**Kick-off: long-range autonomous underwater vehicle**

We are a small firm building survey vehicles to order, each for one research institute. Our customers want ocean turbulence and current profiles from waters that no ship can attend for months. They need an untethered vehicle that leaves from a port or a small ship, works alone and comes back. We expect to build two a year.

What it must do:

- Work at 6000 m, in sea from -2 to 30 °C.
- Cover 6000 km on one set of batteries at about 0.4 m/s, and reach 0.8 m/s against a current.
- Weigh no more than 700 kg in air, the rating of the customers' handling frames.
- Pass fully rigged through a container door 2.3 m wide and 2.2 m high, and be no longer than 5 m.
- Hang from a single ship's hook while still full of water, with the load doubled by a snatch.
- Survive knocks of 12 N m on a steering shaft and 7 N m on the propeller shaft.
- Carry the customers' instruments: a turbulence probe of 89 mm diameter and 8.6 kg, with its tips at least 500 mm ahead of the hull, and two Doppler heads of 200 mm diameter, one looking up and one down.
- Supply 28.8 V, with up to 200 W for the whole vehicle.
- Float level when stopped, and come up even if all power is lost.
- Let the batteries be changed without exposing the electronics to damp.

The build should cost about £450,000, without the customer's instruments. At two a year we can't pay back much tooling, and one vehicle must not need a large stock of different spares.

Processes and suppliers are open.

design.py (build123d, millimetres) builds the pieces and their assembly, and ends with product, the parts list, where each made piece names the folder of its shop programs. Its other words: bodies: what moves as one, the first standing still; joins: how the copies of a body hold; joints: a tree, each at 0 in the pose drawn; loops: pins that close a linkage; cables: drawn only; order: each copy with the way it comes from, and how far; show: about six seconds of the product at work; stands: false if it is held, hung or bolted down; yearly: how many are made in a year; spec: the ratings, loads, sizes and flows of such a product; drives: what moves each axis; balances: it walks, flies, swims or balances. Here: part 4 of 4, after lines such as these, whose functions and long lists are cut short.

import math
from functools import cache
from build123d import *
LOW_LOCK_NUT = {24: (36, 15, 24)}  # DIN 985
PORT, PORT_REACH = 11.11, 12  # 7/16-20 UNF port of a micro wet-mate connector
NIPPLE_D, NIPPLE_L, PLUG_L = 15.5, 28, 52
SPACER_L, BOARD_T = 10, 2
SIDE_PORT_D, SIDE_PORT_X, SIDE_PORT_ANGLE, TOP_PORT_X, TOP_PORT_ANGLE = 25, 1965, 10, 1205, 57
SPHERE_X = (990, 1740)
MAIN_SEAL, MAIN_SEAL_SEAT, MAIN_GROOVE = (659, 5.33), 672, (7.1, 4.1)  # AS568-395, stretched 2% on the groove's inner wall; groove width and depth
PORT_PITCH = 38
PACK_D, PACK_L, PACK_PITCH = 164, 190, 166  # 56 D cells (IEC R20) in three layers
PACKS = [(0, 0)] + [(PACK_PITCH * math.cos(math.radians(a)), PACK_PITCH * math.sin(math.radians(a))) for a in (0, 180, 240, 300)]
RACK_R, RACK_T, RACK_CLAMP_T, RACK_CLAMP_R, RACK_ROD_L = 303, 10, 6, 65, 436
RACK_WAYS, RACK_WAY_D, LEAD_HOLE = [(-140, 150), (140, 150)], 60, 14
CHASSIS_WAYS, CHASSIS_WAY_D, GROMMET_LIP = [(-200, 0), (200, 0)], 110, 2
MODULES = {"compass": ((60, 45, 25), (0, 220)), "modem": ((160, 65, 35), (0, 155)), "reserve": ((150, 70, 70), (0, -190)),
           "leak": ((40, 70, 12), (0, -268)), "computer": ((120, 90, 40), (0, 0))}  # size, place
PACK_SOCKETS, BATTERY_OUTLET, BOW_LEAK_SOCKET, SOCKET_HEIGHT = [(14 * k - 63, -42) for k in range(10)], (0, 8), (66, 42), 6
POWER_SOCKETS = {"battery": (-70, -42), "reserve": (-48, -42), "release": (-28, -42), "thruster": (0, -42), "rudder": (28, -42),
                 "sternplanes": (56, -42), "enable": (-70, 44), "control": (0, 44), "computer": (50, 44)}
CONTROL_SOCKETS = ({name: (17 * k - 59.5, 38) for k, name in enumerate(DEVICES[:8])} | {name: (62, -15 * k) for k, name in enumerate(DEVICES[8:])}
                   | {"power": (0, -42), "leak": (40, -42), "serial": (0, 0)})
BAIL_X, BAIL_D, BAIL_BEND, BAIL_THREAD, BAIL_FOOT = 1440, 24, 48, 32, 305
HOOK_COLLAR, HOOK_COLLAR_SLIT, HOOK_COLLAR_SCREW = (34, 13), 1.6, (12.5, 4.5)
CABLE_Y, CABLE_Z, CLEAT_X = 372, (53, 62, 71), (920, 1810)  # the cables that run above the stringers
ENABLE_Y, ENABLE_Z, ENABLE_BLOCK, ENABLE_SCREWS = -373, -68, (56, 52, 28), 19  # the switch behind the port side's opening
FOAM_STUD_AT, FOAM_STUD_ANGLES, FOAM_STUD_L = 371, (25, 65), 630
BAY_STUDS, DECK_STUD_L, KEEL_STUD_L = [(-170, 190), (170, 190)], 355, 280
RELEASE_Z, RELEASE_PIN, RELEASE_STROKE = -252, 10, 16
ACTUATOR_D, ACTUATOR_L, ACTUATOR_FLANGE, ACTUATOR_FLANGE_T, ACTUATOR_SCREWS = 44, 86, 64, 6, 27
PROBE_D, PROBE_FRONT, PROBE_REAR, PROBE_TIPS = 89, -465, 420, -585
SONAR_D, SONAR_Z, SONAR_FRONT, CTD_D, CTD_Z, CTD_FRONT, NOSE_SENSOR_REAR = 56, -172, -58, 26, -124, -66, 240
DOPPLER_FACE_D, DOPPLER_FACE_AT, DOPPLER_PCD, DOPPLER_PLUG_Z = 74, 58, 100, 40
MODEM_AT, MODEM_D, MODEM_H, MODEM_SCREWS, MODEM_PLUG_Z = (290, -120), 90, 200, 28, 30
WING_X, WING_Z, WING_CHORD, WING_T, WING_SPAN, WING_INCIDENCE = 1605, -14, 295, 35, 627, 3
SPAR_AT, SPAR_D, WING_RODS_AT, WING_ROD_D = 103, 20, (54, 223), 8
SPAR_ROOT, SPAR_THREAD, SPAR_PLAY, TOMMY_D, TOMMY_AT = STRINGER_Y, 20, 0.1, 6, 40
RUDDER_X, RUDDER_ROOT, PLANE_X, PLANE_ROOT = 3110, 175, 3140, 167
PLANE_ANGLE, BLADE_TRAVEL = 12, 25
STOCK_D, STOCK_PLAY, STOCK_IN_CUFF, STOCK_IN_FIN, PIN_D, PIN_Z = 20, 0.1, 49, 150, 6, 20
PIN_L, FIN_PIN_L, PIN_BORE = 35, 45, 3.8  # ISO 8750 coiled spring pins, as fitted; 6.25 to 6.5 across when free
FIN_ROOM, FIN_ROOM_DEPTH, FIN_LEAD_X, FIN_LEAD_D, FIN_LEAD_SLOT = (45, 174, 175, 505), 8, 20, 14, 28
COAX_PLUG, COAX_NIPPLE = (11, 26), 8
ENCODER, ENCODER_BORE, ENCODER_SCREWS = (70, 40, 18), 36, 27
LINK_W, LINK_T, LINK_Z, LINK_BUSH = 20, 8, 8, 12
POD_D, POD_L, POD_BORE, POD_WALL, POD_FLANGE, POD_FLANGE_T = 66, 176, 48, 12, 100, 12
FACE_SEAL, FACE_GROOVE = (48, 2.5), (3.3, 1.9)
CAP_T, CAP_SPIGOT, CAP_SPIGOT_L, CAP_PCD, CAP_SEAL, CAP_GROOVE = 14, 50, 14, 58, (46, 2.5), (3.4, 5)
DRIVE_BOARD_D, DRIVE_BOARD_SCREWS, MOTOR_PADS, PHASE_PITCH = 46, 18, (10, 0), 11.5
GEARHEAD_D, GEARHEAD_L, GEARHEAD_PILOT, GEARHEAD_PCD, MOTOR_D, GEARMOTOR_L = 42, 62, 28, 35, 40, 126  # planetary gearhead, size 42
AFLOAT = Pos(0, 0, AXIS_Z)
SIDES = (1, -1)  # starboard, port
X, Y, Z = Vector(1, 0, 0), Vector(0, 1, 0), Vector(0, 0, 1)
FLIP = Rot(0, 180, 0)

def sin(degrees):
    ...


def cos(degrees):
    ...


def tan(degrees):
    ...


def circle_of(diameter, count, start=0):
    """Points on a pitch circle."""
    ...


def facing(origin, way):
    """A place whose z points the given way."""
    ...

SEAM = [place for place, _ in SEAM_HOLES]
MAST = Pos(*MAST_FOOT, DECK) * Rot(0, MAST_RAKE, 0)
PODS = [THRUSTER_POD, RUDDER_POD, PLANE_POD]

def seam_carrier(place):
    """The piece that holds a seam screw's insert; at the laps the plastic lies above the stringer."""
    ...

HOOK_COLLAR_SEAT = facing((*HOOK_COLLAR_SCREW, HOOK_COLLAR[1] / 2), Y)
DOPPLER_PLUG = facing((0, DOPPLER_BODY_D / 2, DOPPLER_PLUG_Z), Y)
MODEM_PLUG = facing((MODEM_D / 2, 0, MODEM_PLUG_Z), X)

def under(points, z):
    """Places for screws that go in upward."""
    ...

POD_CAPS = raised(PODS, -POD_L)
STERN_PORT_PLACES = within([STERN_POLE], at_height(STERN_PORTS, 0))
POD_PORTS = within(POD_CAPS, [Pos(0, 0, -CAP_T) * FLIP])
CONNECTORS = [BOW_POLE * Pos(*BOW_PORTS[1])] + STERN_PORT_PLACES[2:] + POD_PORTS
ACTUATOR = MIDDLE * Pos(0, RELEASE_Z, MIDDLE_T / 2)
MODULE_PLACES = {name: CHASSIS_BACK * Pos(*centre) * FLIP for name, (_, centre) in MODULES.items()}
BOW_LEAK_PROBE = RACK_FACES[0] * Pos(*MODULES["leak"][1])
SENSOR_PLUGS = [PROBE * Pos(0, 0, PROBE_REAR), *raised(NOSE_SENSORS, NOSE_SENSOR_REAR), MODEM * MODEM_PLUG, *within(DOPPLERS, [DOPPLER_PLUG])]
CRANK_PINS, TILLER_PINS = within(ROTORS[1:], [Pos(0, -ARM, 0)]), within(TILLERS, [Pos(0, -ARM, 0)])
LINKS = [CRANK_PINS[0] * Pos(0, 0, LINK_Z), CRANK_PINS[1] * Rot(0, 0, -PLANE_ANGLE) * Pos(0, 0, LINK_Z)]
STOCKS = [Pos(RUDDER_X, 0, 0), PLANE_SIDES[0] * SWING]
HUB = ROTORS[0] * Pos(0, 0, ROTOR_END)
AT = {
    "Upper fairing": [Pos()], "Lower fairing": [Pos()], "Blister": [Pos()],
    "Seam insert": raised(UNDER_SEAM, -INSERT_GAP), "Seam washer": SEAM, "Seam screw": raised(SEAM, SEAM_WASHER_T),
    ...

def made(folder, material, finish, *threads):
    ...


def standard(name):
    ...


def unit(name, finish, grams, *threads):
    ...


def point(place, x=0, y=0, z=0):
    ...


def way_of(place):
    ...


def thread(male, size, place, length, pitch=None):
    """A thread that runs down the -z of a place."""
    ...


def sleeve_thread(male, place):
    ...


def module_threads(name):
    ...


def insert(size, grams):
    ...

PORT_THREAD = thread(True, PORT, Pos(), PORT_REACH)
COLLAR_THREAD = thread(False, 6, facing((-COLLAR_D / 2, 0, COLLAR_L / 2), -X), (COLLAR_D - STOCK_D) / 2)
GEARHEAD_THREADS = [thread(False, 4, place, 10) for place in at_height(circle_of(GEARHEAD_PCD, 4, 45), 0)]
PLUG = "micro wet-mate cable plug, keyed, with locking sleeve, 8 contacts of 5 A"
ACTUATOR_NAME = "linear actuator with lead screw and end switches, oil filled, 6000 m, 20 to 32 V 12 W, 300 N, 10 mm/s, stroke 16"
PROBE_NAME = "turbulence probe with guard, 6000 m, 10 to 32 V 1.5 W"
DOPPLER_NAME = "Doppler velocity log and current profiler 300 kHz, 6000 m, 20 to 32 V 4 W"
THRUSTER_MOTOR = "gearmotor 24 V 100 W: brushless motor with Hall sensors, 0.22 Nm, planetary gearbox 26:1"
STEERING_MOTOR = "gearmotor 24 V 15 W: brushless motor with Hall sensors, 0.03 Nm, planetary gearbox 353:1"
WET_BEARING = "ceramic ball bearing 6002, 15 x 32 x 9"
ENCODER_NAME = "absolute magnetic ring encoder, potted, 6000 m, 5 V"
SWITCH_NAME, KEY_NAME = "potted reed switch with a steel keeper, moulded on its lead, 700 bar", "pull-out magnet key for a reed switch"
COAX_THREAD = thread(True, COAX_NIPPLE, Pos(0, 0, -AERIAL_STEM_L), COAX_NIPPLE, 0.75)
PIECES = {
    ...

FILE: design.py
    "Blade cuff": made("blade_cuff", "PA12", "#17181c paint"),
    "Tail blade": made("tail_blade", "ABS", "#26272e paint"),
    "Starboard fin half": made("starboard_fin_half", "ABS", "#d9d9de paint"),
    "Port fin half": made("port_fin_half", "ABS", "#d9d9de paint"),
    "Propeller hub": made("propeller_hub", "PVC", "#f2b705 paint"),
    "Propeller blade": made("propeller_blade", "PA12", "#f2b705 paint"),
    "Spinner": made("spinner", "PVC", "#f2b705 paint"),
    "Wing spar": made("wing_spar", "stainless steel 316", "stainless steel", thread(True, SPAR_D, Pos(0, 0, SPAR_THREAD), SPAR_THREAD)),
    "Wing rod": made("wing_rod", "stainless steel 316", "stainless steel", thread(True, WING_ROD_D, Pos(0, 0, SPAR_THREAD), SPAR_THREAD)),
    "Wing half": made("wing_half", "ABS", "#e9e2bd paint"),
    "Wing tip": made("wing_tip", "ABS", "#e9e2bd paint"),
    "Stop plate": made("stop_plate", "stainless steel 316", "stainless steel"),
    "Cable cleat": made("cable_cleat", "PA12", "black plastic"),
    "Seam insert": insert(6, 5.5),
    "Tail insert": insert(6, 5.5),
    "Frame insert": insert(10, 13),
    "Seam washer": unit("large washer M6 x 22, stainless A4", "stainless steel", 4),
    "Seam screw": standard("ISO7380 M6x20"),
    "Blister screw": standard("ISO7380 M4x16"),
    "Blister nut": standard("ISO4032 M4"),
    "Equator seal": {"bought": "ORING %gx%g" % MAIN_SEAL, "material": "rubber NBR"},
    "Ear screw": standard("ISO4762 M10x35"),
    "Anode": unit("zinc anode 70 with M8 stud", "zinc", 445, thread(True, 8, Pos(), 12)),
    "Vacuum port": unit("pressure relief valve 0.3 bar with vacuum port and O-ring, 700 bar outside, titanium, 7/16-20", "titanium", 35, PORT_THREAD),
    "Depth sensor": unit("pressure sensor 700 bar with O-ring, titanium, 7/16-20, 10 to 32 V, RS-485", "titanium", 85, PORT_THREAD),
    "Connector": unit("micro wet-mate bulkhead connector with O-ring, 8 contacts of 5 A, 700 bar, 7/16-20", "black rubber", 30, PORT_THREAD, sleeve_thread(True, Pos())),
    "Red plug": unit(PLUG, "#c8201c plastic", 25, sleeve_thread(False, Pos())),
    "Green plug": unit(PLUG, "#1f9a46 plastic", 25, sleeve_thread(False, Pos())),
    "Blanking plug": unit("micro wet-mate dummy plug with locking sleeve", "black rubber", 25, sleeve_thread(False, Pos())),
    "Aerial plug": unit("coaxial cable plug, moulded on its lead, 700 bar", "black rubber", 8, thread(False, COAX_NIPPLE, Pos(0, 0, COAX_NIPPLE), COAX_NIPPLE, 0.75)),
    "Enable socket": unit(SWITCH_NAME, "black plastic", 110),
    "Keeper": unit(SWITCH_NAME, "steel", 2) | {"material": "stainless steel 430"},
    "Enable screw": standard("ISO4762 M6x65"),
    "Cleat screw": standard("ISO4762 M5x20"),
    "Enable plug": unit(KEY_NAME, "#f0d020 plastic", 20),
    "Key magnet": unit(KEY_NAME, "nickel", 5),
    "Grommet": {"bought": "grommet ring for a 110 hole in 4 sheet", "material": "rubber EPDM"},
    "Battery pack": unit("primary lithium thionyl chloride pack 28.8 V 3.7 kWh with fuse, protection diodes and thermistor", "#2d5ba8 plastic", 9000),
    "Rack rod": standard(f"ROD M10x{RACK_ROD_L}"),
    "Rack washer": standard("ISO7089 M10"),
    "Rack nut": standard("ISO7040 M10"),
    "Lug washer": standard("ISO7089 M8"),
    "Lug screw": standard("ISO4762 M8x25"),
    "Compass": unit("compass and attitude sensor 5 V 0.1 W", "#d9661f plastic", 90, *module_threads("compass")),
    "Satellite modem": unit("satellite modem with GPS and radio, 10 to 32 V 5 W", "dark grey paint", 420, *module_threads("modem")),
    "Leak probe": unit("leak probe, two electrodes, 5 V", "black plastic", 25, *module_threads("leak")),
    "Leak probe screw": standard("ISO4762 M4x16"),
    "Mission computer": unit("embedded computer with 16 isolated RS-485 ports, Ethernet and 256 GB of flash, 10 to 32 V 1.5 W", "dark grey paint", 380, *module_threads("computer")),
    "Release battery": unit("primary lithium pack 25.2 V 13 Ah with fuse, protection diodes and thermistor", "#2d5ba8 plastic", 850, *module_threads("reserve")),
    "Module screw": standard("ISO4762 M4x12"),
    "Board spacer": unit("hexagon spacer M3 x 10, male and female", "brass", 1.6, thread(True, 3, Pos(), 6), thread(False, 3, Pos(0, 0, SPACER_L), 6)),
    "Board screw": standard("ISO4762 M3x6"),
    "Waist stud": standard(f"ROD M8x{FOAM_STUD_L}"),
    "Bow stud": standard(f"ROD M8x{KEEL_STUD_L}"),
    "Stern stud": standard(f"ROD M8x{KEEL_STUD_L}"),
    "Deck stud": standard(f"ROD M8x{DECK_STUD_L}"),
    "Foam washer": standard("ISO7089 M8"),
    "Foam nut": standard("ISO7040 M8"),
    "Release actuator": unit(ACTUATOR_NAME, "black plastic", 420),
    "Release pin": unit(ACTUATOR_NAME, "stainless steel", 45),
    "Actuator screw": standard("ISO4762 M4x20"),
    "Timed link": unit("galvanic timed release link with eye and M8 stud, chosen for the mission's length", "zinc", 90, thread(True, 8, Pos(), 14)),
    "Eye bush": unit("polymer flanged bush 12 x 14 x 17", "#d8cf9a plastic", 1.2),
    "Rail bolt": standard("ISO10642 M10x55"),
    "Ring bolt": standard("ISO10642 M10x40"),
    "Lap sleeve": unit("spacer sleeve 10.5 x 14 x 30, stainless A4", "stainless steel", 16),
    "Lap washer": unit("large washer ISO 7093 M10, stainless A4", "stainless steel", 12),
    "Lap screw": standard("ISO4762 M10x60"),
    "Arch washer": standard("ISO7089 M10"),
    "Arch disc spring": unit("two disc springs DIN 2093 20 x 10.2 x 0.9, stainless", "stainless steel", 3.3),
    "Arch screw": standard("ISO4762 M10x90"),
    "Rudder arch washer": standard("DIN137 M6"),
    "Rudder arch screw": standard("ISO4762 M6x30"),
    "Beam bolt": standard("ISO4762 M16x120"),
    "Beam nut": standard("ISO7040 M16"),
    "Bail nut": unit("lock nut DIN 985 M24 with nylon insert, stainless A4", "stainless steel", 100, thread(False, BAIL_D, FLIP, LOW_LOCK_NUT[BAIL_D][2])),
    "Bail set screw": standard("ISO4026 M8x16"),
    "Hook washer": unit("large washer ISO 7093 M16, stainless A4", "stainless steel", 41),
    "Hook collar": unit("slit clamping shaft collar 16 x 34 x 13, stainless A4", "stainless steel", 66,
                        thread(False, 5, HOOK_COLLAR_SEAT * Pos(0, 0, -HOOK_COLLAR_SCREW[1] - HOOK_COLLAR_SLIT / 2), 10)),
    "Hook collar screw": standard("ISO4762 M5x12"),
    "Hook nut": standard("ISO7040 M16"),
    "Probe": unit(PROBE_NAME, "#1b1d24 paint", 6800, sleeve_thread(True, Pos(0, 0, PROBE_REAR))),
    "Probe tips": unit(PROBE_NAME, "stainless steel", 500),
    "Probe guard": unit(PROBE_NAME, "#8b8d94 paint", 1300),
    "Clamp bolt": standard("ISO4762 M8x60"),
    "Clamp screw": standard("ISO4762 M6x45"),
    "Clamp nut": standard("ISO7040 M6"),
    "Chin screw": standard("ISO4762 M8x80"),
    "Nose sonar": unit("obstacle sonar 200 kHz, 6000 m, 20 to 32 V 3 W", "black plastic", 1500, sleeve_thread(True, Pos(0, 0, NOSE_SENSOR_REAR))),
    "CTD": unit("conductivity and temperature sensor, 6000 m, 10 to 32 V 0.3 W", "titanium", 550, sleeve_thread(True, Pos(0, 0, NOSE_SENSOR_REAR))),
    "Sensor set screw": standard("ISO4026 M8x16"),
    "Doppler head": unit(DOPPLER_NAME, "#17695c paint", 7500, sleeve_thread(True, DOPPLER_PLUG), *[thread(False, 6, place, 15) for place in under(circle_of(DOPPLER_PCD, 4, 45), 0)]),
    "Doppler face": unit(DOPPLER_NAME, "#8e1c20 plastic", 8),
    "Doppler screw": standard("ISO4762 M6x16"),
    "Bracket screw": standard("ISO4762 M8x30"),
    "Acoustic modem": unit("acoustic modem and beacon, 6000 m, 20 to 32 V 20 W", "#b5281e paint", 2600, sleeve_thread(True, MODEM_PLUG), *[thread(False, 6, place, 15) for place in under([(side * MODEM_SCREWS, 0) for side in SIDES], 0)]),
    "Modem screw": standard("ISO4762 M6x70"),
    "Whip aerial": unit("satellite and GPS recovery beacon with its own cells, pressure switch and whip aerial, M10 stud, 6000 m", "#23282f paint", 290, thread(True, 10, Pos(), 15)),
    "Mast clamp screw": standard("ISO4762 M6x35"),
    "Mast clamp nut": standard("ISO7040 M6"),
    "Socket screw": standard("ISO4762 M6x25"),
    "Can seal": {"bought": "ORING %gx%g" % FACE_SEAL, "material": "rubber NBR"},
    "Cap seal": {"bought": "ORING %gx%g" % CAP_SEAL, "material": "rubber NBR"},
    "Can screw": standard("ISO4762 M4x16"),
    "Cap screw": standard("ISO4762 M4x20"),
    "Pod screw": standard("ISO4762 M6x30"),
    "Thruster gearmotor": unit(THRUSTER_MOTOR, "#303236 paint", 740, *GEARHEAD_THREADS),
    "Thruster gearmotor shaft": unit(THRUSTER_MOTOR, "steel", 40),
    "Steering gearmotor": unit(STEERING_MOTOR, "#303236 paint", 660, *GEARHEAD_THREADS),
    "Steering gearmotor shaft": unit(STEERING_MOTOR, "steel", 40),
    "Gearhead screw": standard("ISO4762 M4x12"),
    "Hub set screw": standard("ISO4026 M4x10"),
    "Inner magnet": unit("ring magnet NdFeB N48, 6 poles, 22 x 32 x 36", "nickel", 114),
    "Outer magnet": unit("Halbach ring magnet NdFeB N48, 6 poles, field inside, epoxy sealed, 47 x 59 x 36", "black plastic", 270),
    "Bearing inner ring": unit(WET_BEARING, "white plastic", 8),
    "Bearing outer ring": unit(WET_BEARING, "white plastic", 16),
    "Bearing clip": standard("DIN6799 12"),
    "Crank screw": standard("ISO4762 M5x20"),
    "Post screw": standard("ISO4762 M8x25"),
    "Link bush": unit("polymer sleeve bush 10 x 12 x 10", "#d8cf9a plastic", 0.5),
    "Shoulder screw": unit("shoulder screw ISO 7379 10 x 10, M8, stainless A4", "stainless steel", 21, thread(True, 8, Pos(), 13)),
    "Tiller pin": unit(f"coiled spring pin ISO 8750 {PIN_D} x {PIN_L}, stainless A4", "stainless steel", 4.7),
    "Collar": unit("shaft collar DIN 705 A20, stainless A4", "stainless steel", 52, COLLAR_THREAD),
    "Encoder magnet": unit(ENCODER_NAME, "stainless steel", 50, COLLAR_THREAD),
    "Encoder": unit(ENCODER_NAME, "black plastic", 55),
    "Collar screw": standard("ISO4026 M6x6"),
    "Encoder screw": standard("ISO4762 M4x30"),
    "Wedge screw": standard("ISO4762 M5x35"),
    "Cuff screw": standard("ISO7380 M5x20"),
    "Cuff nut": standard("ISO4035 M5"),
    "Blade pin": unit(f"coiled spring pin ISO 8750 {PIN_D} x {PIN_L}, stainless A4", "stainless steel", 4.7),
    "Fin pin": unit(f"coiled spring pin ISO 8750 {PIN_D} x {FIN_PIN_L}, stainless A4", "stainless steel", 6),
    "Fin screw": standard("ISO4762 M5x20"),
    "Strobe": unit("strobe beacon with its own cells and pressure switch, 6000 m", "#d8c832 plastic", 170),
    "GPS aerial": unit("satellite and GPS aerial with coaxial socket, 6000 m", "#2a2c30 plastic", 70, COAX_THREAD),
    "Radio aerial": unit("2.4 GHz aerial with coaxial socket, 6000 m", "#9aa0a8 plastic", 25, COAX_THREAD),
    "Hub screw": standard("ISO4762 M5x65"),
    "Shank screw": standard("ISO4762 M5x50"),
    "Spinner screw": standard("ISO4762 M6x60"),
    "Spar screw": standard("ISO7380 M8x20"),
    "Rod screw": standard("ISO7380 M4x12"),
}


# ================================================================ bodies and joins
def copies(piece, *numbers):
    """Names of a piece's copies: those with the given numbers, or all."""
    return [f"{piece}-{n}" for n in numbers or range(1, len(AT[piece]) + 1)]


def share(piece, k, of):
    """The numbers of the k-th of so many equal shares of a piece's copies, counted from 0."""
    each = len(AT[piece]) // of
    return range(k * each + 1, (k + 1) * each + 1)


def pairs(first, second, how):
    return [[a, b, how] for a, b in zip(first, second)]


GEARMOTORS = copies("Thruster gearmotor") + copies("Steering gearmotor")
GEARMOTOR_SHAFTS = copies("Thruster gearmotor shaft") + copies("Steering gearmotor shaft")


def pod_rotor(k):
    """What turns in pod k: inside the can, and outside it."""
    return [GEARMOTOR_SHAFTS[k]] + [f"{piece}-{k + 1}" for piece in (
        "Magnet hub", "Hub set screw", "Inner magnet", "Outer magnet", "Wet rotor", "Guide ring", "Bearing outer ring")]


def crank_body(k):
    return (pod_rotor(k) + [f"{piece}-{k}" for piece in ("Crank", "Crank post", "Post screw", "Shoulder screw")]
            + copies("Crank screw", *share("Crank screw", k - 1, 2)))

def stock_body(k, *blades):
    return ([f"{piece}-{k}" for piece in ("Tiller", "Tiller pin", "Collar", "Encoder magnet")] + copies("Collar screw", k, k + 2)
            + copies("Shoulder screw", k + 2) + [name for piece in ("Blade cuff", "Tail blade", "Blade pin") for name in copies(piece, *blades)]
            + [name for piece in ("Cuff screw", "Cuff nut") for n in blades for name in copies(piece, *share(piece, n - 1, 3))])


def all_of(*pieces):
    return [name for piece in pieces for name in copies(piece)]


BODIES = {
    "hull": ["Middle frame-1"],
    "propeller": pod_rotor(0) + all_of("Propeller hub", "Hub screw", "Propeller blade", "Shank screw", "Spinner", "Spinner screw"),
    "rudder": stock_body(1, 1) + all_of("Rudder stock", "Starboard fin half", "Port fin half", "Fin screw", "Fin pin", "Strobe", "GPS aerial",
                                     "Radio aerial", "Aerial plug"),
    "rudder crank": crank_body(1),
    "rudder link": ["Rudder link-1"] + copies("Link bush", 1, 3),
    "sternplanes": stock_body(2, 2, 3) + ["Sternplane stock-1"],
    "sternplane crank": crank_body(2),
    "sternplane link": ["Sternplane link-1"] + copies("Link bush", 2, 4),
    "release pin": ["Release pin-1"],
    "abort weight": ["Abort weight-1", "Timed link-1", "Eye bush-1"],
}

# Screws that have no lock nut go in with thread locker, which also keeps the sea out of the threads in aluminium.
JOINS = (
    pairs(copies("Inner magnet"), copies("Magnet hub"), "glue") + pairs(copies("Outer magnet"), copies("Wet rotor"), "glue")
    + pairs(copies("Inner magnet"), copies("Outer magnet"), "magnet") + pairs(copies("Guide ring"), copies("Wet rotor"), "glue")
    + pairs(copies("Bearing clip"), copies("Pod can"), "snap")
    + pairs(copies("Stock bush"), copies("Rudder arch") + 2 * ["Tail frame-1"], "press")
    + pairs(copies("Link bush"), 2 * ["Rudder link-1", "Sternplane link-1"], "press")
    + pairs(copies("Tiller pin"), ["Rudder stock-1", "Sternplane stock-1"], "press")
    + pairs(all_of("Blade pin", "Fin pin"), ["Rudder stock-1", "Sternplane stock-1", "Sternplane stock-1", "Rudder stock-1"], "press")
    + pairs(copies("Rudder wedge"), ["Upper fairing-1", "Lower fairing-1"], "glue")
    + pairs(copies("Wing half", 1, 3), copies("Wing half", 2, 4), "glue")
    + pairs(all_of("Strobe", "GPS aerial", "Radio aerial"), 3 * ["Starboard fin half-1"], "glue")
    + pairs(2 * ["Probe-1"], copies("Probe clamp"), "clamp")
    + [["Mast tube-1", "Mast socket-1", "clamp"], ["Mast cap-1", "Mast tube-1", "glue"], ["Eye bush-1", "Timed link-1", "press"],
       ["Hook collar-1", "Nose hook-1", "clamp"], ["Key magnet-1", "Keeper-1", "magnet"], ["Keeper-1", "Enable socket-1", "glue"]]
)


# ================================================================ joints
def afloat(place, **offset):
    return point(AFLOAT * place, **offset)


def steering(name, k, way, angle):
    """A stock, and the crank and link that make a parallelogram with its tiller."""
    travel = [-BLADE_TRAVEL - angle, BLADE_TRAVEL - angle]
    single = name.rstrip("s")
    return [{"name": name, "type": "hinge", "on": "hull", "moves": name, "at": afloat(STOCKS[k]), "axis": way, "range": travel},
            {"name": f"{single} crank", "type": "hinge", "on": "hull", "moves": f"{single} crank", "at": afloat(PODS[k + 1]), "axis": way},
            {"name": f"{single} link", "type": "hinge", "on": f"{single} crank", "moves": f"{single} link", "at": afloat(LINKS[k]), "axis": way}]


JOINTS = [
    {"name": "propeller", "type": "hinge", "on": "hull", "moves": "propeller", "at": afloat(HUB), "axis": [1, 0, 0]},
    *steering("rudder", 0, [0, 0, 1], 0),
    *steering("sternplanes", 1, [0, 1, 0], PLANE_ANGLE),
    {"name": "release", "type": "slide", "on": "hull", "moves": "release pin", "at": afloat(ACTUATOR), "axis": [1, 0, 0], "range": [0, RELEASE_STROKE]},
    {"name": "abort weight", "type": "slide", "on": "hull", "moves": "abort weight", "at": afloat(ACTUATOR), "axis": [0, 0, -1], "range": [0, 200],
     "comes_out": True, "after": {"release": RELEASE_STROKE}, "holds_by": ["Release pin-1", "Eye bush-1"]},
]

LOOPS = [{"between": ["rudder link", "rudder"], "at": afloat(TILLER_PINS[0], z=LINK_Z), "axis": [0, 0, 1]},
         {"between": ["sternplane link", "sternplanes"], "at": afloat(TILLER_PINS[1], z=LINK_Z), "axis": [0, 1, 0]}]

# Thruster: 0.22 Nm x 26 x 0.8 = 4.6 Nm up to 165 rpm, 250 rpm when unloaded; the propeller takes 3.4 Nm at 0.8 m/s, 4.5 at 0.95.
# Steering: 0.03 Nm x 353 x 0.6 = 6.3 Nm, held to 10 degrees a second; the stop plates stand 5 degrees past each end of the range.
# The blades ask 4 Nm at most; the magnetic couplings slip at about 9 Nm, and so spare the gears a knock.
# Release: the hanging weight asks 60 N of the pin, and the lead screw stays where it is left.
DRIVES = [{"joint": "propeller", "by": [GEARMOTORS[0], GEARMOTOR_SHAFTS[0]], "rated": 4.5, "peak": 7, "speed": 1500},
          {"joint": "rudder", "by": [GEARMOTORS[1], GEARMOTOR_SHAFTS[1]], "rated": 6, "peak": 9, "speed": 10},
          {"joint": "sternplanes", "by": [GEARMOTORS[2], GEARMOTOR_SHAFTS[2]], "rated": 6, "peak": 9, "speed": 10},
          {"joint": "release", "by": ["Release actuator-1", "Release pin-1"], "rated": 300, "peak": 300, "speed": 10}]


# ================================================================ order of assembly
def put(names, way=None, travel=0):
    names = [names] if isinstance(names, str) else names
    return [{"put": names, **({"from": list(way), "travel": travel} if way is not None else {})}]


def fit(piece, travel, numbers=(), sign=1):
    """Brings copies in along their own z; those that come the same way share a step."""
    ways = {}
    for n in numbers or range(1, len(AT[piece]) + 1):
        ways.setdefault(tuple(sign * value + 0 for value in way_of(AT[piece][n - 1])), []).append(f"{piece}-{n}")
    return [step for way, names in ways.items() for step in put(names, way, travel)]


def group(name, steps, way=None, travel=0):
    return [{"group": name, "steps": steps}] + put("@" + name, way, travel)


def board_steps(board_name, numbers):
    return fit("Board spacer", 20, numbers) + put(board_name, way_of(AT["Board spacer"][numbers[0] - 1]), 30) + fit("Board screw", 20, numbers)


def close_sphere(k, hemispheres):
    """The outer dome gets its fittings first; their wires are threaded, given their housings and plugged in while it stands off."""
    fittings = fit("Connector", 30, [1]) if not k else fit("Depth sensor", 30) + fit("Connector", 30, range(2, 19))
    steps = fit("Equator seal", 250, (2 * k + 1, 2 * k + 2)) + put(hemispheres[1], -X if k else X, 300)
    steps += group(f"dome {k + 1}", put(hemispheres[0]) + fit("Vacuum port", 30, [k + 1]) + fittings, X if k else -X, 300)
    return steps + fit("Ear screw", 50, share("Ear screw", k, 2)) + fit("Anode", 30, [k + 1])


def lug_steps(k):
    return fit("Lug washer", 20, share("Lug washer", k, 2)) + fit("Lug screw", 40, share("Lug screw", k, 2))


def bow_sphere_steps():
    return (put("Equator ring-1") + fit("Rack plate", 60) + lug_steps(0) + board_steps("Battery board-1", range(1, 5))
            + fit("Leak probe", 30, [2]) + fit("Leak probe screw", 30)
            + fit("Battery pack", 200) + fit("Rack clamp", 30) + fit("Rack rod", 440) + fit("Rack washer", 30) + fit("Rack nut", 30)
            + close_sphere(0, ("Bow hemisphere-1", "Inner hemisphere-1")))


def stern_sphere_steps():
    return (put("Equator ring-2") + group("chassis", put("Chassis-1") + fit("Grommet", 20), X, 60) + lug_steps(1)
            + put(all_of("Compass", "Satellite modem", "Release battery", "Mission computer") + ["Leak probe-1"], -X, 60) + fit("Module screw", 30)
            + board_steps("Power board-1", range(5, 9)) + board_steps("Control board-1", range(9, 13))
            + close_sphere(1, ("Stern hemisphere-1", "Inner hemisphere-2")))


def waist_steps():
    steps = put("Middle frame-1") + fit("Frame insert", 30, range(21, 25)) + put(["Release actuator-1", "Release pin-1"], X, 70) + fit("Actuator screw", 30)
    for layer in ("Inner foam", "Middle foam", "Outer foam"):
        steps += fit(layer, 120)
    return steps + fit("Waist stud", 650) + fit("Foam washer", 30, range(1, 17)) + fit("Foam nut", 30, range(1, 17))


def pod_steps(k):
    n, out = k + 1, Plane(PODS[k]).z_dir
    own = lambda piece: share(piece, k, 3)
    hub = put(f"Magnet hub-{n}") + fit("Inner magnet", 40, [n])
    cap = (put(f"Pod cap-{n}") + fit("Cap seal", 20, [n]) + fit("Connector", 30, [19 + k]) + board_steps(f"Drive board-{n}", range(13 + 2 * k, 15 + 2 * k)))
    rotor = put(f"Wet rotor-{n}") + fit("Outer magnet", 50, [n], -1) + fit("Guide ring", 20, [n], -1)
    return (put(f"Pod housing-{n}") + put([GEARMOTORS[k], GEARMOTOR_SHAFTS[k]], -out, 220) + fit("Gearhead screw", 30, own("Gearhead screw"))
            + group(f"inner rotor {n}", hub, out, 40) + fit("Hub set screw", 20, [n]) + fit("Can seal", 60, [n]) + fit("Pod can", 70, [n])
            + fit("Can screw", 30, own("Can screw")) + group(f"cap {n}", cap, -out, 50) + fit("Cap screw", 30, own("Cap screw"))
            + group(f"wet rotor {n}", rotor, out, 80) + put([f"Bearing inner ring-{n}", f"Bearing outer ring-{n}"], out, 30)
            + put(f"Bearing clip-{n}", -Plane(PODS[k]).x_dir, 25))


def linkage_steps(k, link_name):
    """Crank, post and link are built aside, then go on the rotor and the tiller."""
    out = Plane(PODS[k]).z_dir
    link_group = put(link_name) + fit("Link bush", 20, (k, k + 2))
    crank = (put(f"Crank-{k}") + fit("Crank post", 20, [k], -1) + fit("Post screw", 40, [k]) + group(link_name[:-2], link_group, -out, 20)
             + fit("Shoulder screw", 40, [k]))
    return [{"group": f"crank {k}", "steps": crank}]


def tail_steps():
    steps = put("Tail frame-1") + fit("Tail insert", 30) + fit("Stock bush", 40, (3, 4), -1)
    for k, (way, travel) in enumerate(((X, 300), (Z, 260), (Z, 100))):
        steps += group(f"pod {k + 1}", pod_steps(k), way, travel)
    steps += fit("Stop plate", 90) + fit("Pod screw", 40)
    steps += put("Encoder-2", Y, 20) + fit("Encoder screw", 40, (3, 4)) + put("Encoder magnet-2", Y, 25) + put(["Collar-2", "Tiller-2"], Z, 100)
    steps += put("Sternplane stock-1", Y, 450) + fit("Tiller pin", 40, [2], -1) + fit("Collar screw", 20, (2, 4))
    lower = put("Rudder arch-2") + fit("Stock bush", 40, [2], -1) + fit("Encoder", 30, [1]) + fit("Encoder screw", 40, (1, 2))
    rudder = (put("Rudder stock-1") + put("Tiller-1", Z, 320) + fit("Tiller pin", 40, [1], -1) + put("Collar-1", Z, 260) + put("Encoder magnet-1", -Z, 150)
              + fit("Collar screw", 20, (1, 3)))
    steps += group("lower rudder arch", lower, -Z, 120) + fit("Rudder arch washer", 20, (3, 4)) + fit("Rudder arch screw", 50, (3, 4))
    steps += group("rudder stock", rudder, Z, 300)
    steps += linkage_steps(1, "Rudder link-1") + put("@crank 1", Z, 100) + linkage_steps(2, "Sternplane link-1")
    steps += [{"put": ["@crank 2"], "path": [[0, 10, 0], [0, 0, 150]]}]
    steps += fit("Crank screw", 30) + fit("Shoulder screw", 40, (3, 4))
    steps += group("upper rudder arch", put("Rudder arch-1") + fit("Stock bush", 40, [1], -1), Z, 320)
    steps += fit("Rudder arch washer", 20, (1, 2)) + fit("Rudder arch screw", 50, (1, 2))
    steps += fit("Mast socket", 30) + fit("Socket screw", 40) + fit("Mast clamp nut", 20) + fit("Mast clamp screw", 45)
    steps += arch_steps(2, "Deck arch-2", [], Z)
    return steps + doppler_steps(1, X) + fit("Red plug", 25, range(7, 10)) + fit("Seam insert", 30, seam_numbers("tail frame"))


def seam_numbers(*carriers):
    return [n for n, place in enumerate(SEAM, 1) if seam_carrier(place) in carriers]


def arch_steps(k, name, load, way):
    """An arch gets its inserts and its load aside; the disc springs keep it tight when the plastic shrinks."""
    seats = share("Arch screw", k, 5)
    steps = group(f"arch {k + 1}", put(name) + fit("Frame insert", 30, seats) + load, way, 300)
    return steps + fit("Arch washer", 20, seats) + fit("Arch disc spring", 20, seats) + fit("Arch screw", 100, seats)


def lap_steps(k):
    seats = share("Lap screw", k, 2)
    return fit("Lap sleeve", 40, seats) + fit("Lap washer", 20, seats) + fit("Lap screw", 70, seats)


def doppler_steps(k, way):
    head = put([f"Doppler head-{k + 1}"] + copies("Doppler face", *share("Doppler face", k, 2)))
    head += fit("Doppler bracket", 30, [k + 1], -1) + fit("Doppler screw", 30, share("Doppler screw", k, 2)) + fit("Green plug", 25, [16 + k])
    return group(f"Doppler {k + 1}", head, way, 60) + fit("Bracket screw", 40, share("Bracket screw", k, 2))


def stud_steps(k, stud, numbers=(), sign=1):
    ends = range(17 + 4 * k, 21 + 4 * k)
    return fit(stud, DECK_STUD_L + 20, numbers, sign) + fit("Foam washer", 30, ends) + fit("Foam nut", 30, ends)


def blade_steps(n, way):
    blade = put(f"Blade cuff-{n}") + fit("Tail blade", 90, [n]) + fit("Cuff screw", 40, share("Cuff screw", n - 1, 3)) + fit("Cuff nut", 20, share("Cuff nut", n - 1, 3))
    return group(f"blade {n}", blade, way, 60) + fit("Blade pin", 45, [n])


def vehicle_steps():
    """With the upper fairing, the beam and the upper foam off, either sphere lifts out by its fork once its two ring bolts are undone."""
    steps = group("waist", waist_steps()) + group("bow sphere", bow_sphere_steps(), -X, 400) + group("stern sphere", stern_sphere_steps(), X, 400)
    steps += put("Starboard stringer-1", Y, 400) + put("Port stringer-1", -Y, 400) + fit("Ring bolt", 50) + fit("Rail bolt", 70)
    bail = put("Lifting beam-1") + put("Bail-1", Z, 100) + fit("Bail nut", 30) + fit("Bail set screw", 30)
    steps += group("lifting beam", bail, Z, 100) + fit("Beam bolt", 130) + fit("Beam nut", 30) + put(["Enable socket-1", "Keeper-1"], -Z, 20) + fit("Enable screw", 80)
    steps += put(all_of("Starboard rail", "Port rail"), Z, 400) + lap_steps(0) + fit("Seam insert", 30, seam_numbers("rail", "stringer"))
    steps += fit("Red plug", 25, range(1, 7)) + fit("Green plug", 25, range(1, 12)) + fit("Blanking plug", 25) + fit("Cable cleat", 50) + fit("Cleat screw", 50)
    steps += group("tail", tail_steps(), Z, 400) + lap_steps(1)
    keel = put("Bay foam-4", X, 30) + put("Bay foam-5", X, 30) + fit("Trim weight", 20, [2]) + stud_steps(3, "Stern stud") + doppler_steps(0, -X)
    steps += arch_steps(4, "Keel arch-2", keel, -Z) + put("Bay foam-2", Z, 300) + put("Deck foam-2", Z, 300) + put("Dome foam-2", Z, 300)
    steps += stud_steps(1, "Deck stud", (3, 4))
    steps += fit("Acoustic modem", 30) + fit("Modem screw", 80)
    steps += put(copies("Probe clamp"), Z, 130) + fit("Clamp bolt", 70) + put(["Probe-1", "Probe tips-1", "Probe guard-1"], -X, 470)
    steps += fit("Clamp screw", 55) + fit("Clamp nut", 20) + put("Chin frame-1", -Z, 40) + fit("Chin screw", 90)
    steps += fit("Sensor set screw", 40) + fit("Green plug", 20, (12, 15))
    keel = put("Bay foam-3", -X, 30) + put("Dome foam-3", X, 30) + fit("Trim weight", 20, [1]) + stud_steps(2, "Bow stud")
    steps += arch_steps(1, "Deck arch-1", [], Z) + arch_steps(3, "Keel arch-1", keel, -Z)
    steps += put(["Deck foam-1", "Dome foam-1"], Z, 300) + put("Bay foam-1", Z, 300) + stud_steps(0, "Deck stud", (1, 2), -1)
    hook = put("Nose hook-1") + fit("Hook collar", 90, sign=-1) + fit("Hook collar screw", 20) + fit("Hook washer", 80, [1], -1)
    hook = group("hook", hook, -X, 80) + fit("Hook washer", 40, [2]) + fit("Hook nut", 30)
    steps += arch_steps(0, "Bow arch-1", hook, Z)
    lower_screws = [n + 1 for n, place in enumerate(SEAM) if place.position.Z < 0]
    upper_screws = [n + 1 for n, place in enumerate(SEAM) if place.position.Z > 0]
    steps += group("lower fairing", put("Lower fairing-1") + fit("Rudder wedge", 30, [2]), -Z, 480)
    steps += fit("Seam washer", 10, lower_screws) + fit("Seam screw", 30, lower_screws)
    for sensor, plug in (("Nose sonar", 13), ("CTD", 14)):
        steps += group(f"{sensor} with plug", put(f"{sensor}-1") + fit("Green plug", 20, [plug]), -X, 380)
    steps += [{"group": "abort weight", "steps": put("Abort weight-1") + fit("Timed link", 20) + fit("Eye bush", 20)},
              {"put": ["@abort weight"], "from": [0, 0, -1], "travel": 200, "aside": {"Release pin-1": [RELEASE_STROKE, 0, 0]}}]
    upper = put("Upper fairing-1") + fit("Rudder wedge", 30, [1]) + fit("Blister", 60) + fit("Blister screw", 100) + fit("Blister nut", 20)
    steps += group("upper fairing", upper, Z, 600) + fit("Seam washer", 10, upper_screws) + fit("Seam screw", 30, upper_screws)
    mast = put("Mast tube-1") + fit("Mast cap", 40) + fit("Whip aerial", 30)
    steps += group("mast", mast, way_of(MAST), 260) + fit("Sternplane wedge", 100) + fit("Wedge screw", 70)
    steps += blade_steps(1, -Z) + blade_steps(2, Y) + blade_steps(3, -Y)
    fin = put("Starboard fin half-1") + put(all_of("Strobe", "GPS aerial", "Radio aerial"), -Y, 30)  # the fin closes round stock and leads
    steps += group("fin", fin, Y, 40) + [{"put": copies("Aerial plug"), "path": [[0, 0, -10], [0, -30, 0]]}] + put("Port fin half-1", -Y, 40)
    steps += fit("Fin screw", 45) + fit("Fin pin", 55) + fit("Wing spar", 60) + fit("Wing rod", 60)
    for k, side in enumerate(SIDES):
        steps += group(f"wing {k + 1}", put(f"Wing half-{2 * k + 1}") + fit("Wing half", 20, [2 * k + 2]), Y * side, WING_SPAN + 20)
    steps += fit("Wing tip", 20) + fit("Spar screw", 30) + fit("Rod screw", 30)
    propeller = put("Propeller hub-1") + fit("Propeller blade", 50) + fit("Shank screw", 70)
    return steps + group("propeller", propeller, X, 30) + fit("Hub screw", 80) + fit("Spinner", 20) + fit("Spinner screw", 80) + put(["Enable plug-1", "Key magnet-1"], -Y, 45)


# ================================================================ cables
def lead(diameter, *corners, on_rudder=0):
    """Straight runs with a bend of 3.5 diameters at each corner; the last corners may turn with the rudder."""
    corners = [Vector(corner) for corner in corners]
    runs = [end - start for start, end in zip(corners, corners[1:])]
    marks = [(0, corners[0], runs[0])]
    for k, (before, after) in enumerate(zip(runs, runs[1:]), 1):
        reach = max(3.5 * diameter * tan(before.get_angle(after) / 2), 2)
        marks += [(k, corners[k] - before.normalized() * reach, before), (k, corners[k] + after.normalized() * reach, after)]
    marks.append((len(runs), corners[-1], runs[-1]))
    return {"d": diameter, "finish": "black rubber",
            "through": [["rudder" if k > len(runs) - on_rudder else "hull", afloat(Pos(spot)), way_of(facing((0, 0, 0), way))] for k, spot, way in marks]}


def out_of(place, start, length):
    """The first run of a cable that leaves along a place's z."""
    return [(place * Pos(0, 0, height)).position for height in (start, start + length)]


def into(place, end, length):
    return out_of(place, end, length)[::-1]


def beside_rail(side, tier):
    """From the stern sphere's pole round both spheres, above a stringer."""
    return [(x, side * y, CABLE_Z[tier]) for x, y in ((2196, 170), (2060, 235), (1900, CABLE_Y), (830, CABLE_Y), (670, 235))]


def in_fin(k, y):
    """From the stern sphere, aft of the stocks up into the fin, to an aerial's plug."""
    x, plug = RUDDER_X + FIN_LEAD_X + 3, (AT["Aerial plug"][k] * Pos(0, 0, COAX_PLUG[1])).position
    return [(2290, 70 + y, -58), (2480, 85 + y, -60), (2900, 42 + y, -60), (3085, 42 + y, -55), (x + 27, 16 + y, -55), (x + 27, 16 + y, 45), (x, y, 85),
            (x, y, RUDDER_ROOT + FIN_ROOM[2] + 15), plug - Z * 60 - X * 8, plug - Z * 25, plug]


PORTS = dict(zip(("thruster", "enable", "battery", "rudder", "sternplanes", "probe", "sonar", "GPS", "up Doppler", "acoustic modem", "CTD",
                  "sternplane encoder", "data", "down Doppler", "release", "rudder encoder", "radio"), CONNECTORS[1:18]))
PROBE_PLUG, SONAR_PLUG, CTD_PLUG, ACOUSTIC_PLUG, DOWN_PLUG, UP_PLUG = SENSOR_PLUGS
WET_RUNS = {  # diameter, the straight length behind the plug, and the way on
    "battery": (8, 70, [(2200, -110, 55), *beside_rail(-1, 2)[1:], (549, -110, 55), (539, -PORT_PITCH, 0), (CONNECTORS[0] * Pos(0, 0, PLUG_L)).position]),
    "enable": (4, 30, [(2160, -125, -60), *into(facing((SIDE_PORT_X, ENABLE_Y + ENABLE_BLOCK[2] / 2, ENABLE_Z), X), ENABLE_BLOCK[0] / 2, 50)]),
    "thruster": (7, 60, [(2290, 10, -55), (2480, -45, -85), (3085, -42, -62), (3152, -20, -70), *into(POD_PORTS[0], PLUG_L, 26)]),
    "rudder": (6, 60, [(2480, -10, -105), (2690, 0, -226), *into(POD_PORTS[1], PLUG_L, 22)]),
    "sternplanes": (6, 60, [(2480, -85, -70), (2560, -228, -70), *into(POD_PORTS[2], PLUG_L, 22)]),
    "probe": (6, 46, [*beside_rail(1, 0), (570, 90, 50), *into(PROBE_PLUG, PLUG_L, 60)]),
    "sonar": (6, 46, [*beside_rail(1, 1), (600, 120, 59), (580, 40, -95), (315, 40, -95), *into(SONAR_PLUG, PLUG_L, 23)]),
    "CTD": (6, 46, [*beside_rail(-1, 0), (610, -120, 50), (580, -55, -90), (316, -55, -90), *into(CTD_PLUG, PLUG_L, 22)]),
    "acoustic modem": (6, 46, [*beside_rail(-1, 1), (600, -135, 62), *into(ACOUSTIC_PLUG, PLUG_L, 200)]),
    "up Doppler": (6, 60, [(2430, -60, 100), (2500, -139, 180), *into(UP_PLUG, PLUG_L, 22)]),
    "down Doppler": (6, 30, [(2160, -90, -85), (2060, -130, -200), *into(DOWN_PLUG, PLUG_L, 28)]),
    "release": (6, 30, [(2160, 90, -85), (2040, 80, -200), (1915, 80, -312), (1840, 52, -372), (1640, 52, -372), (1525, 0, -290),
                        *into(ACTUATOR * Pos(0, -12), ACTUATOR_L, 24)]),
    "rudder encoder": (4, 60, [(2480, 65, -85), (2900, 50, -91), *into(facing((RUDDER_X, 26, -91), -X), ENCODER[1] / 2, 40)]),
    "sternplane encoder": (4, 60, [(2480, -75, -55), (3085, -66, -52), *into(facing((PLANE_X + 22, -66, 0), -Z), ENCODER[1] / 2, 32)]),
}
BATTERY_FACE, POWER_FACE, CONTROL_FACE = (AT[name][0] * Pos(0, 0, BOARD_T) for name in ("Battery board", "Power board", "Control board"))
SOCKETS = ({name: CONTROL_FACE * Pos(*spot) for name, spot in CONTROL_SOCKETS.items()} | {name: POWER_FACE * Pos(*spot) for name, spot in POWER_SOCKETS.items()})
MODULE_TOPS = {name: MODULE_PLACES[name] * Pos(0, 0, size[2]) for name, (size, _) in MODULES.items()}


def through_chassis(side, z):
    """From the back of the chassis to its face."""
    return [(SPHERE_X[1] + x, side * CHASSIS_WAYS[1][0], z) for x in (-100, 70)]


def wet_leads():
    leads = [lead(diameter, *out_of(PORTS[name], PLUG_L, straight), *way) for name, (diameter, straight, way) in WET_RUNS.items()]
    return leads + [lead(3, *out_of(PORTS[name], PLUG_L, 60), *in_fin(k, 3.2 * k - 1.6), on_rudder=4) for k, name in enumerate(("GPS", "radio"))]


def battery_leads():
    leads = []
    sockets = [BATTERY_FACE * Pos(*spot) for spot in PACK_SOCKETS]
    for k, pack in enumerate(AT["Battery pack"]):
        start = out_of(pack, PACK_L + RACK_CLAMP_T + 2, 20)
        if k < len(PACKS):
            leads.append(lead(3, *start, *into(sockets[(5, 7, 3, 4, 6)[k]], SOCKET_HEIGHT, 190)))
        else:
            socket = sockets[(2, 0, 9, 8, 1)[k - len(PACKS)]]
            y, z = math.copysign(RACK_WAYS[1][0], socket.position.Y), RACK_WAYS[1][1] + 5 * (k - 7)
            leads.append(lead(3, *start, (start[1].X, y, z), (SPHERE_X[0] + 60, y, z), *into(socket, SOCKET_HEIGHT, 40)))
    rim = [(SPHERE_X[0] + 40, 280 * cos(angle), 280 * sin(angle)) for angle in range(-70, 51, 20)]
    leads.append(lead(3, *out_of(BOW_LEAK_PROBE, MODULES["leak"][0][2], 23), *rim, *into(BATTERY_FACE * Pos(*BOW_LEAK_SOCKET), SOCKET_HEIGHT, 35)))
    loop = [(SPHERE_X[0] + x, y, z) for x, y, z in ((-230, 110, 130), (-110, 150, 200), (-90, RACK_WAYS[0][0] + 15, RACK_WAYS[0][1]))]
    through = (SPHERE_X[0] + 90, RACK_WAYS[0][0] + 15, RACK_WAYS[0][1])
    return leads + [lead(5, *out_of(CONNECTORS[0], -PORT_REACH, -95), *loop, through, *into(BATTERY_FACE * Pos(*BATTERY_OUTLET), SOCKET_HEIGHT, 70))]


def service_loop(k):
    """Half a turn inside the stern dome, which lets it stand 400 off its ring."""
    radius, x = 150 + 5 * (k % 6), SPHERE_X[1] + 175 - 6 * (k // 6)
    return [(x, radius * cos(angle), radius * sin(angle)) for angle in range(-90, 91, 45)]


def electronics_leads():
    inside = {name: [*out_of(place, -PORT_REACH, -100), *service_loop(k)] for k, (name, place) in enumerate((PORTS | {"depth": STERN_PORT_PLACES[1]}).items())}
    leads = [lead(4, *start, *into(SOCKETS[name], SOCKET_HEIGHT, 90)) for name, start in inside.items() if name in SOCKETS]
    leads += [lead(3, *inside[name], *through_chassis(1, 8 * k)[::-1], *into(MODULE_TOPS[module] * Pos(20 * k - 60, 0), 0, 50))
              for k, (name, module) in enumerate((("GPS", "modem"), ("radio", "modem"), ("data", "computer")))]
    leads += [lead(4, *out_of(MODULE_TOPS[module] * Pos(0, y), 0, 25), *through_chassis(-1, z), *into(SOCKETS[name], SOCKET_HEIGHT, 55))
              for module, name, y, z in (("compass", "compass", 0, 30), ("modem", "satellite modem", 0, 15), ("computer", "serial", 20, 5),
                                         ("computer", "computer", -20, -5), ("reserve", "reserve", 0, -20))]
    leads.append(lead(3, *out_of(MODULE_TOPS["leak"], 0, 20), (SPHERE_X[1] - 45, 130, -235), *through_chassis(1, -20), *into(SOCKETS["leak"], SOCKET_HEIGHT, 55)))
    return leads + [lead(5, *out_of(SOCKETS["control"], SOCKET_HEIGHT, 35), *into(SOCKETS["power"], SOCKET_HEIGHT, 35))]


def pod_leads():
    leads = [lead(4, *out_of(cap, PORT_REACH - CAP_T, CAP_T - PORT_REACH + CAP_SPIGOT_L + SPACER_L)) for cap in POD_CAPS]
    return leads + [lead(4, *out_of(pod * Pos(*MOTOR_PADS), -POD_WALL - GEARMOTOR_L, POD_WALL + GEARMOTOR_L - POD_L + CAP_SPIGOT_L + SPACER_L + BOARD_T))
                    for pod in PODS]


# Rails
#   Main, 28.8 V 10 A: ten packs, each behind its own fuse and diode, and one fuse for all, on the battery board; the "battery" cable takes it
#   to the power board.
#   Drives, 28.8 V 8 A: a switch and a fuse for each pod on the power board.
#   Safe, 25 to 29 V 3 A: the main rail or, when that fails, the release battery, which is one cell lower. It feeds the release, the computer,
#   both modems, depth sensor and CTD, and two separate 5 V rails: one for the abort circuit alone, one for the control board.
#   Sensors, 28.8 V 2 A: from the main rail, for both Doppler heads, sonar and probe.
#   The magnet key in the port side is stop and main switch: pulled, its reed ("enable" cable) opens the drives' switches and the safe rail,
#   so that nothing turns, the weight cannot drop and the release battery rests.
#   The beacon on the mast and the strobe on the fin have their own cells, and start when they come out of the sea.
# Drivers and inputs
#   Thruster (7 A peak), rudder and sternplane motors (1.5 A) with their Hall sensors: the driver board in each pod; the cable of that name
#   brings it supply and RS-485.
#   Release actuator (0.5 A): two switches on the power board, one to open and one to reload; "release" cable. The first is latched on by the
#   watchdog or the supervisor. If all else fails, the timed link corrodes through.
#   Doppler heads, sonar, probe, CTD, depth sensor and both modems: each its own switch and fuse, at the control board's socket of that name.
#   Encoders and compass: 5 V behind a fuse each. Aerials: coaxial leads to the satellite modem.
#   Every one of these, each pod, the battery monitor and the supervisor has its own RS-485 port on the computer ("serial" and "computer"
#   leads). Its Ethernet ends under the blanking plug ("data").
#   Leak probes: analogue inputs of the battery monitor and of the supervisor. The monitor also reads the packs' thermistors, voltage and current.
CABLES = wet_leads() + battery_leads() + electronics_leads() + pod_leads()


product = {
    "name": "Long-range autonomous underwater vehicle, 6000 m",
    "yearly": 2,
    "pieces": PIECES,
    "bodies": BODIES,
    "joins": JOINS,
    "joints": JOINTS,
    "loops": LOOPS,
    "drives": DRIVES,
    "cables": CABLES,
    "order": vehicle_steps(),
    "balances": True,
    "stands": False,
    "spec": {"grams": 700000, "size": [None, 2080, 1770], "volts": 28.8, "watts": 200, "ip": 68,
             "loads": [{"on": "Bail-1", "newtons": 12000, "way": [0, 0, 1]}, {"joint": "propeller", "newton_metres": 7},
                       {"joint": "rudder", "newton_metres": 12}, {"joint": "sternplanes", "newton_metres": 12}]},
    "show": [{"move": {"propeller": 720, "sternplanes": -PLANE_ANGLE}, "seconds": 1, "steady": True},
             {"move": {"propeller": 1440, "sternplanes": BLADE_TRAVEL - PLANE_ANGLE, "rudder": BLADE_TRAVEL}, "seconds": 1.2, "steady": True},
             {"move": {"propeller": 2520, "sternplanes": -BLADE_TRAVEL - PLANE_ANGLE, "rudder": -BLADE_TRAVEL}, "seconds": 1.8, "steady": True},
             {"move": {"propeller": 3240, "sternplanes": 0, "rudder": 0}, "seconds": 1.2, "steady": True},
             {"move": {"release": RELEASE_STROKE}, "seconds": 0.6},
             {"move": {"abort weight": 200}, "seconds": 0.7}],
}
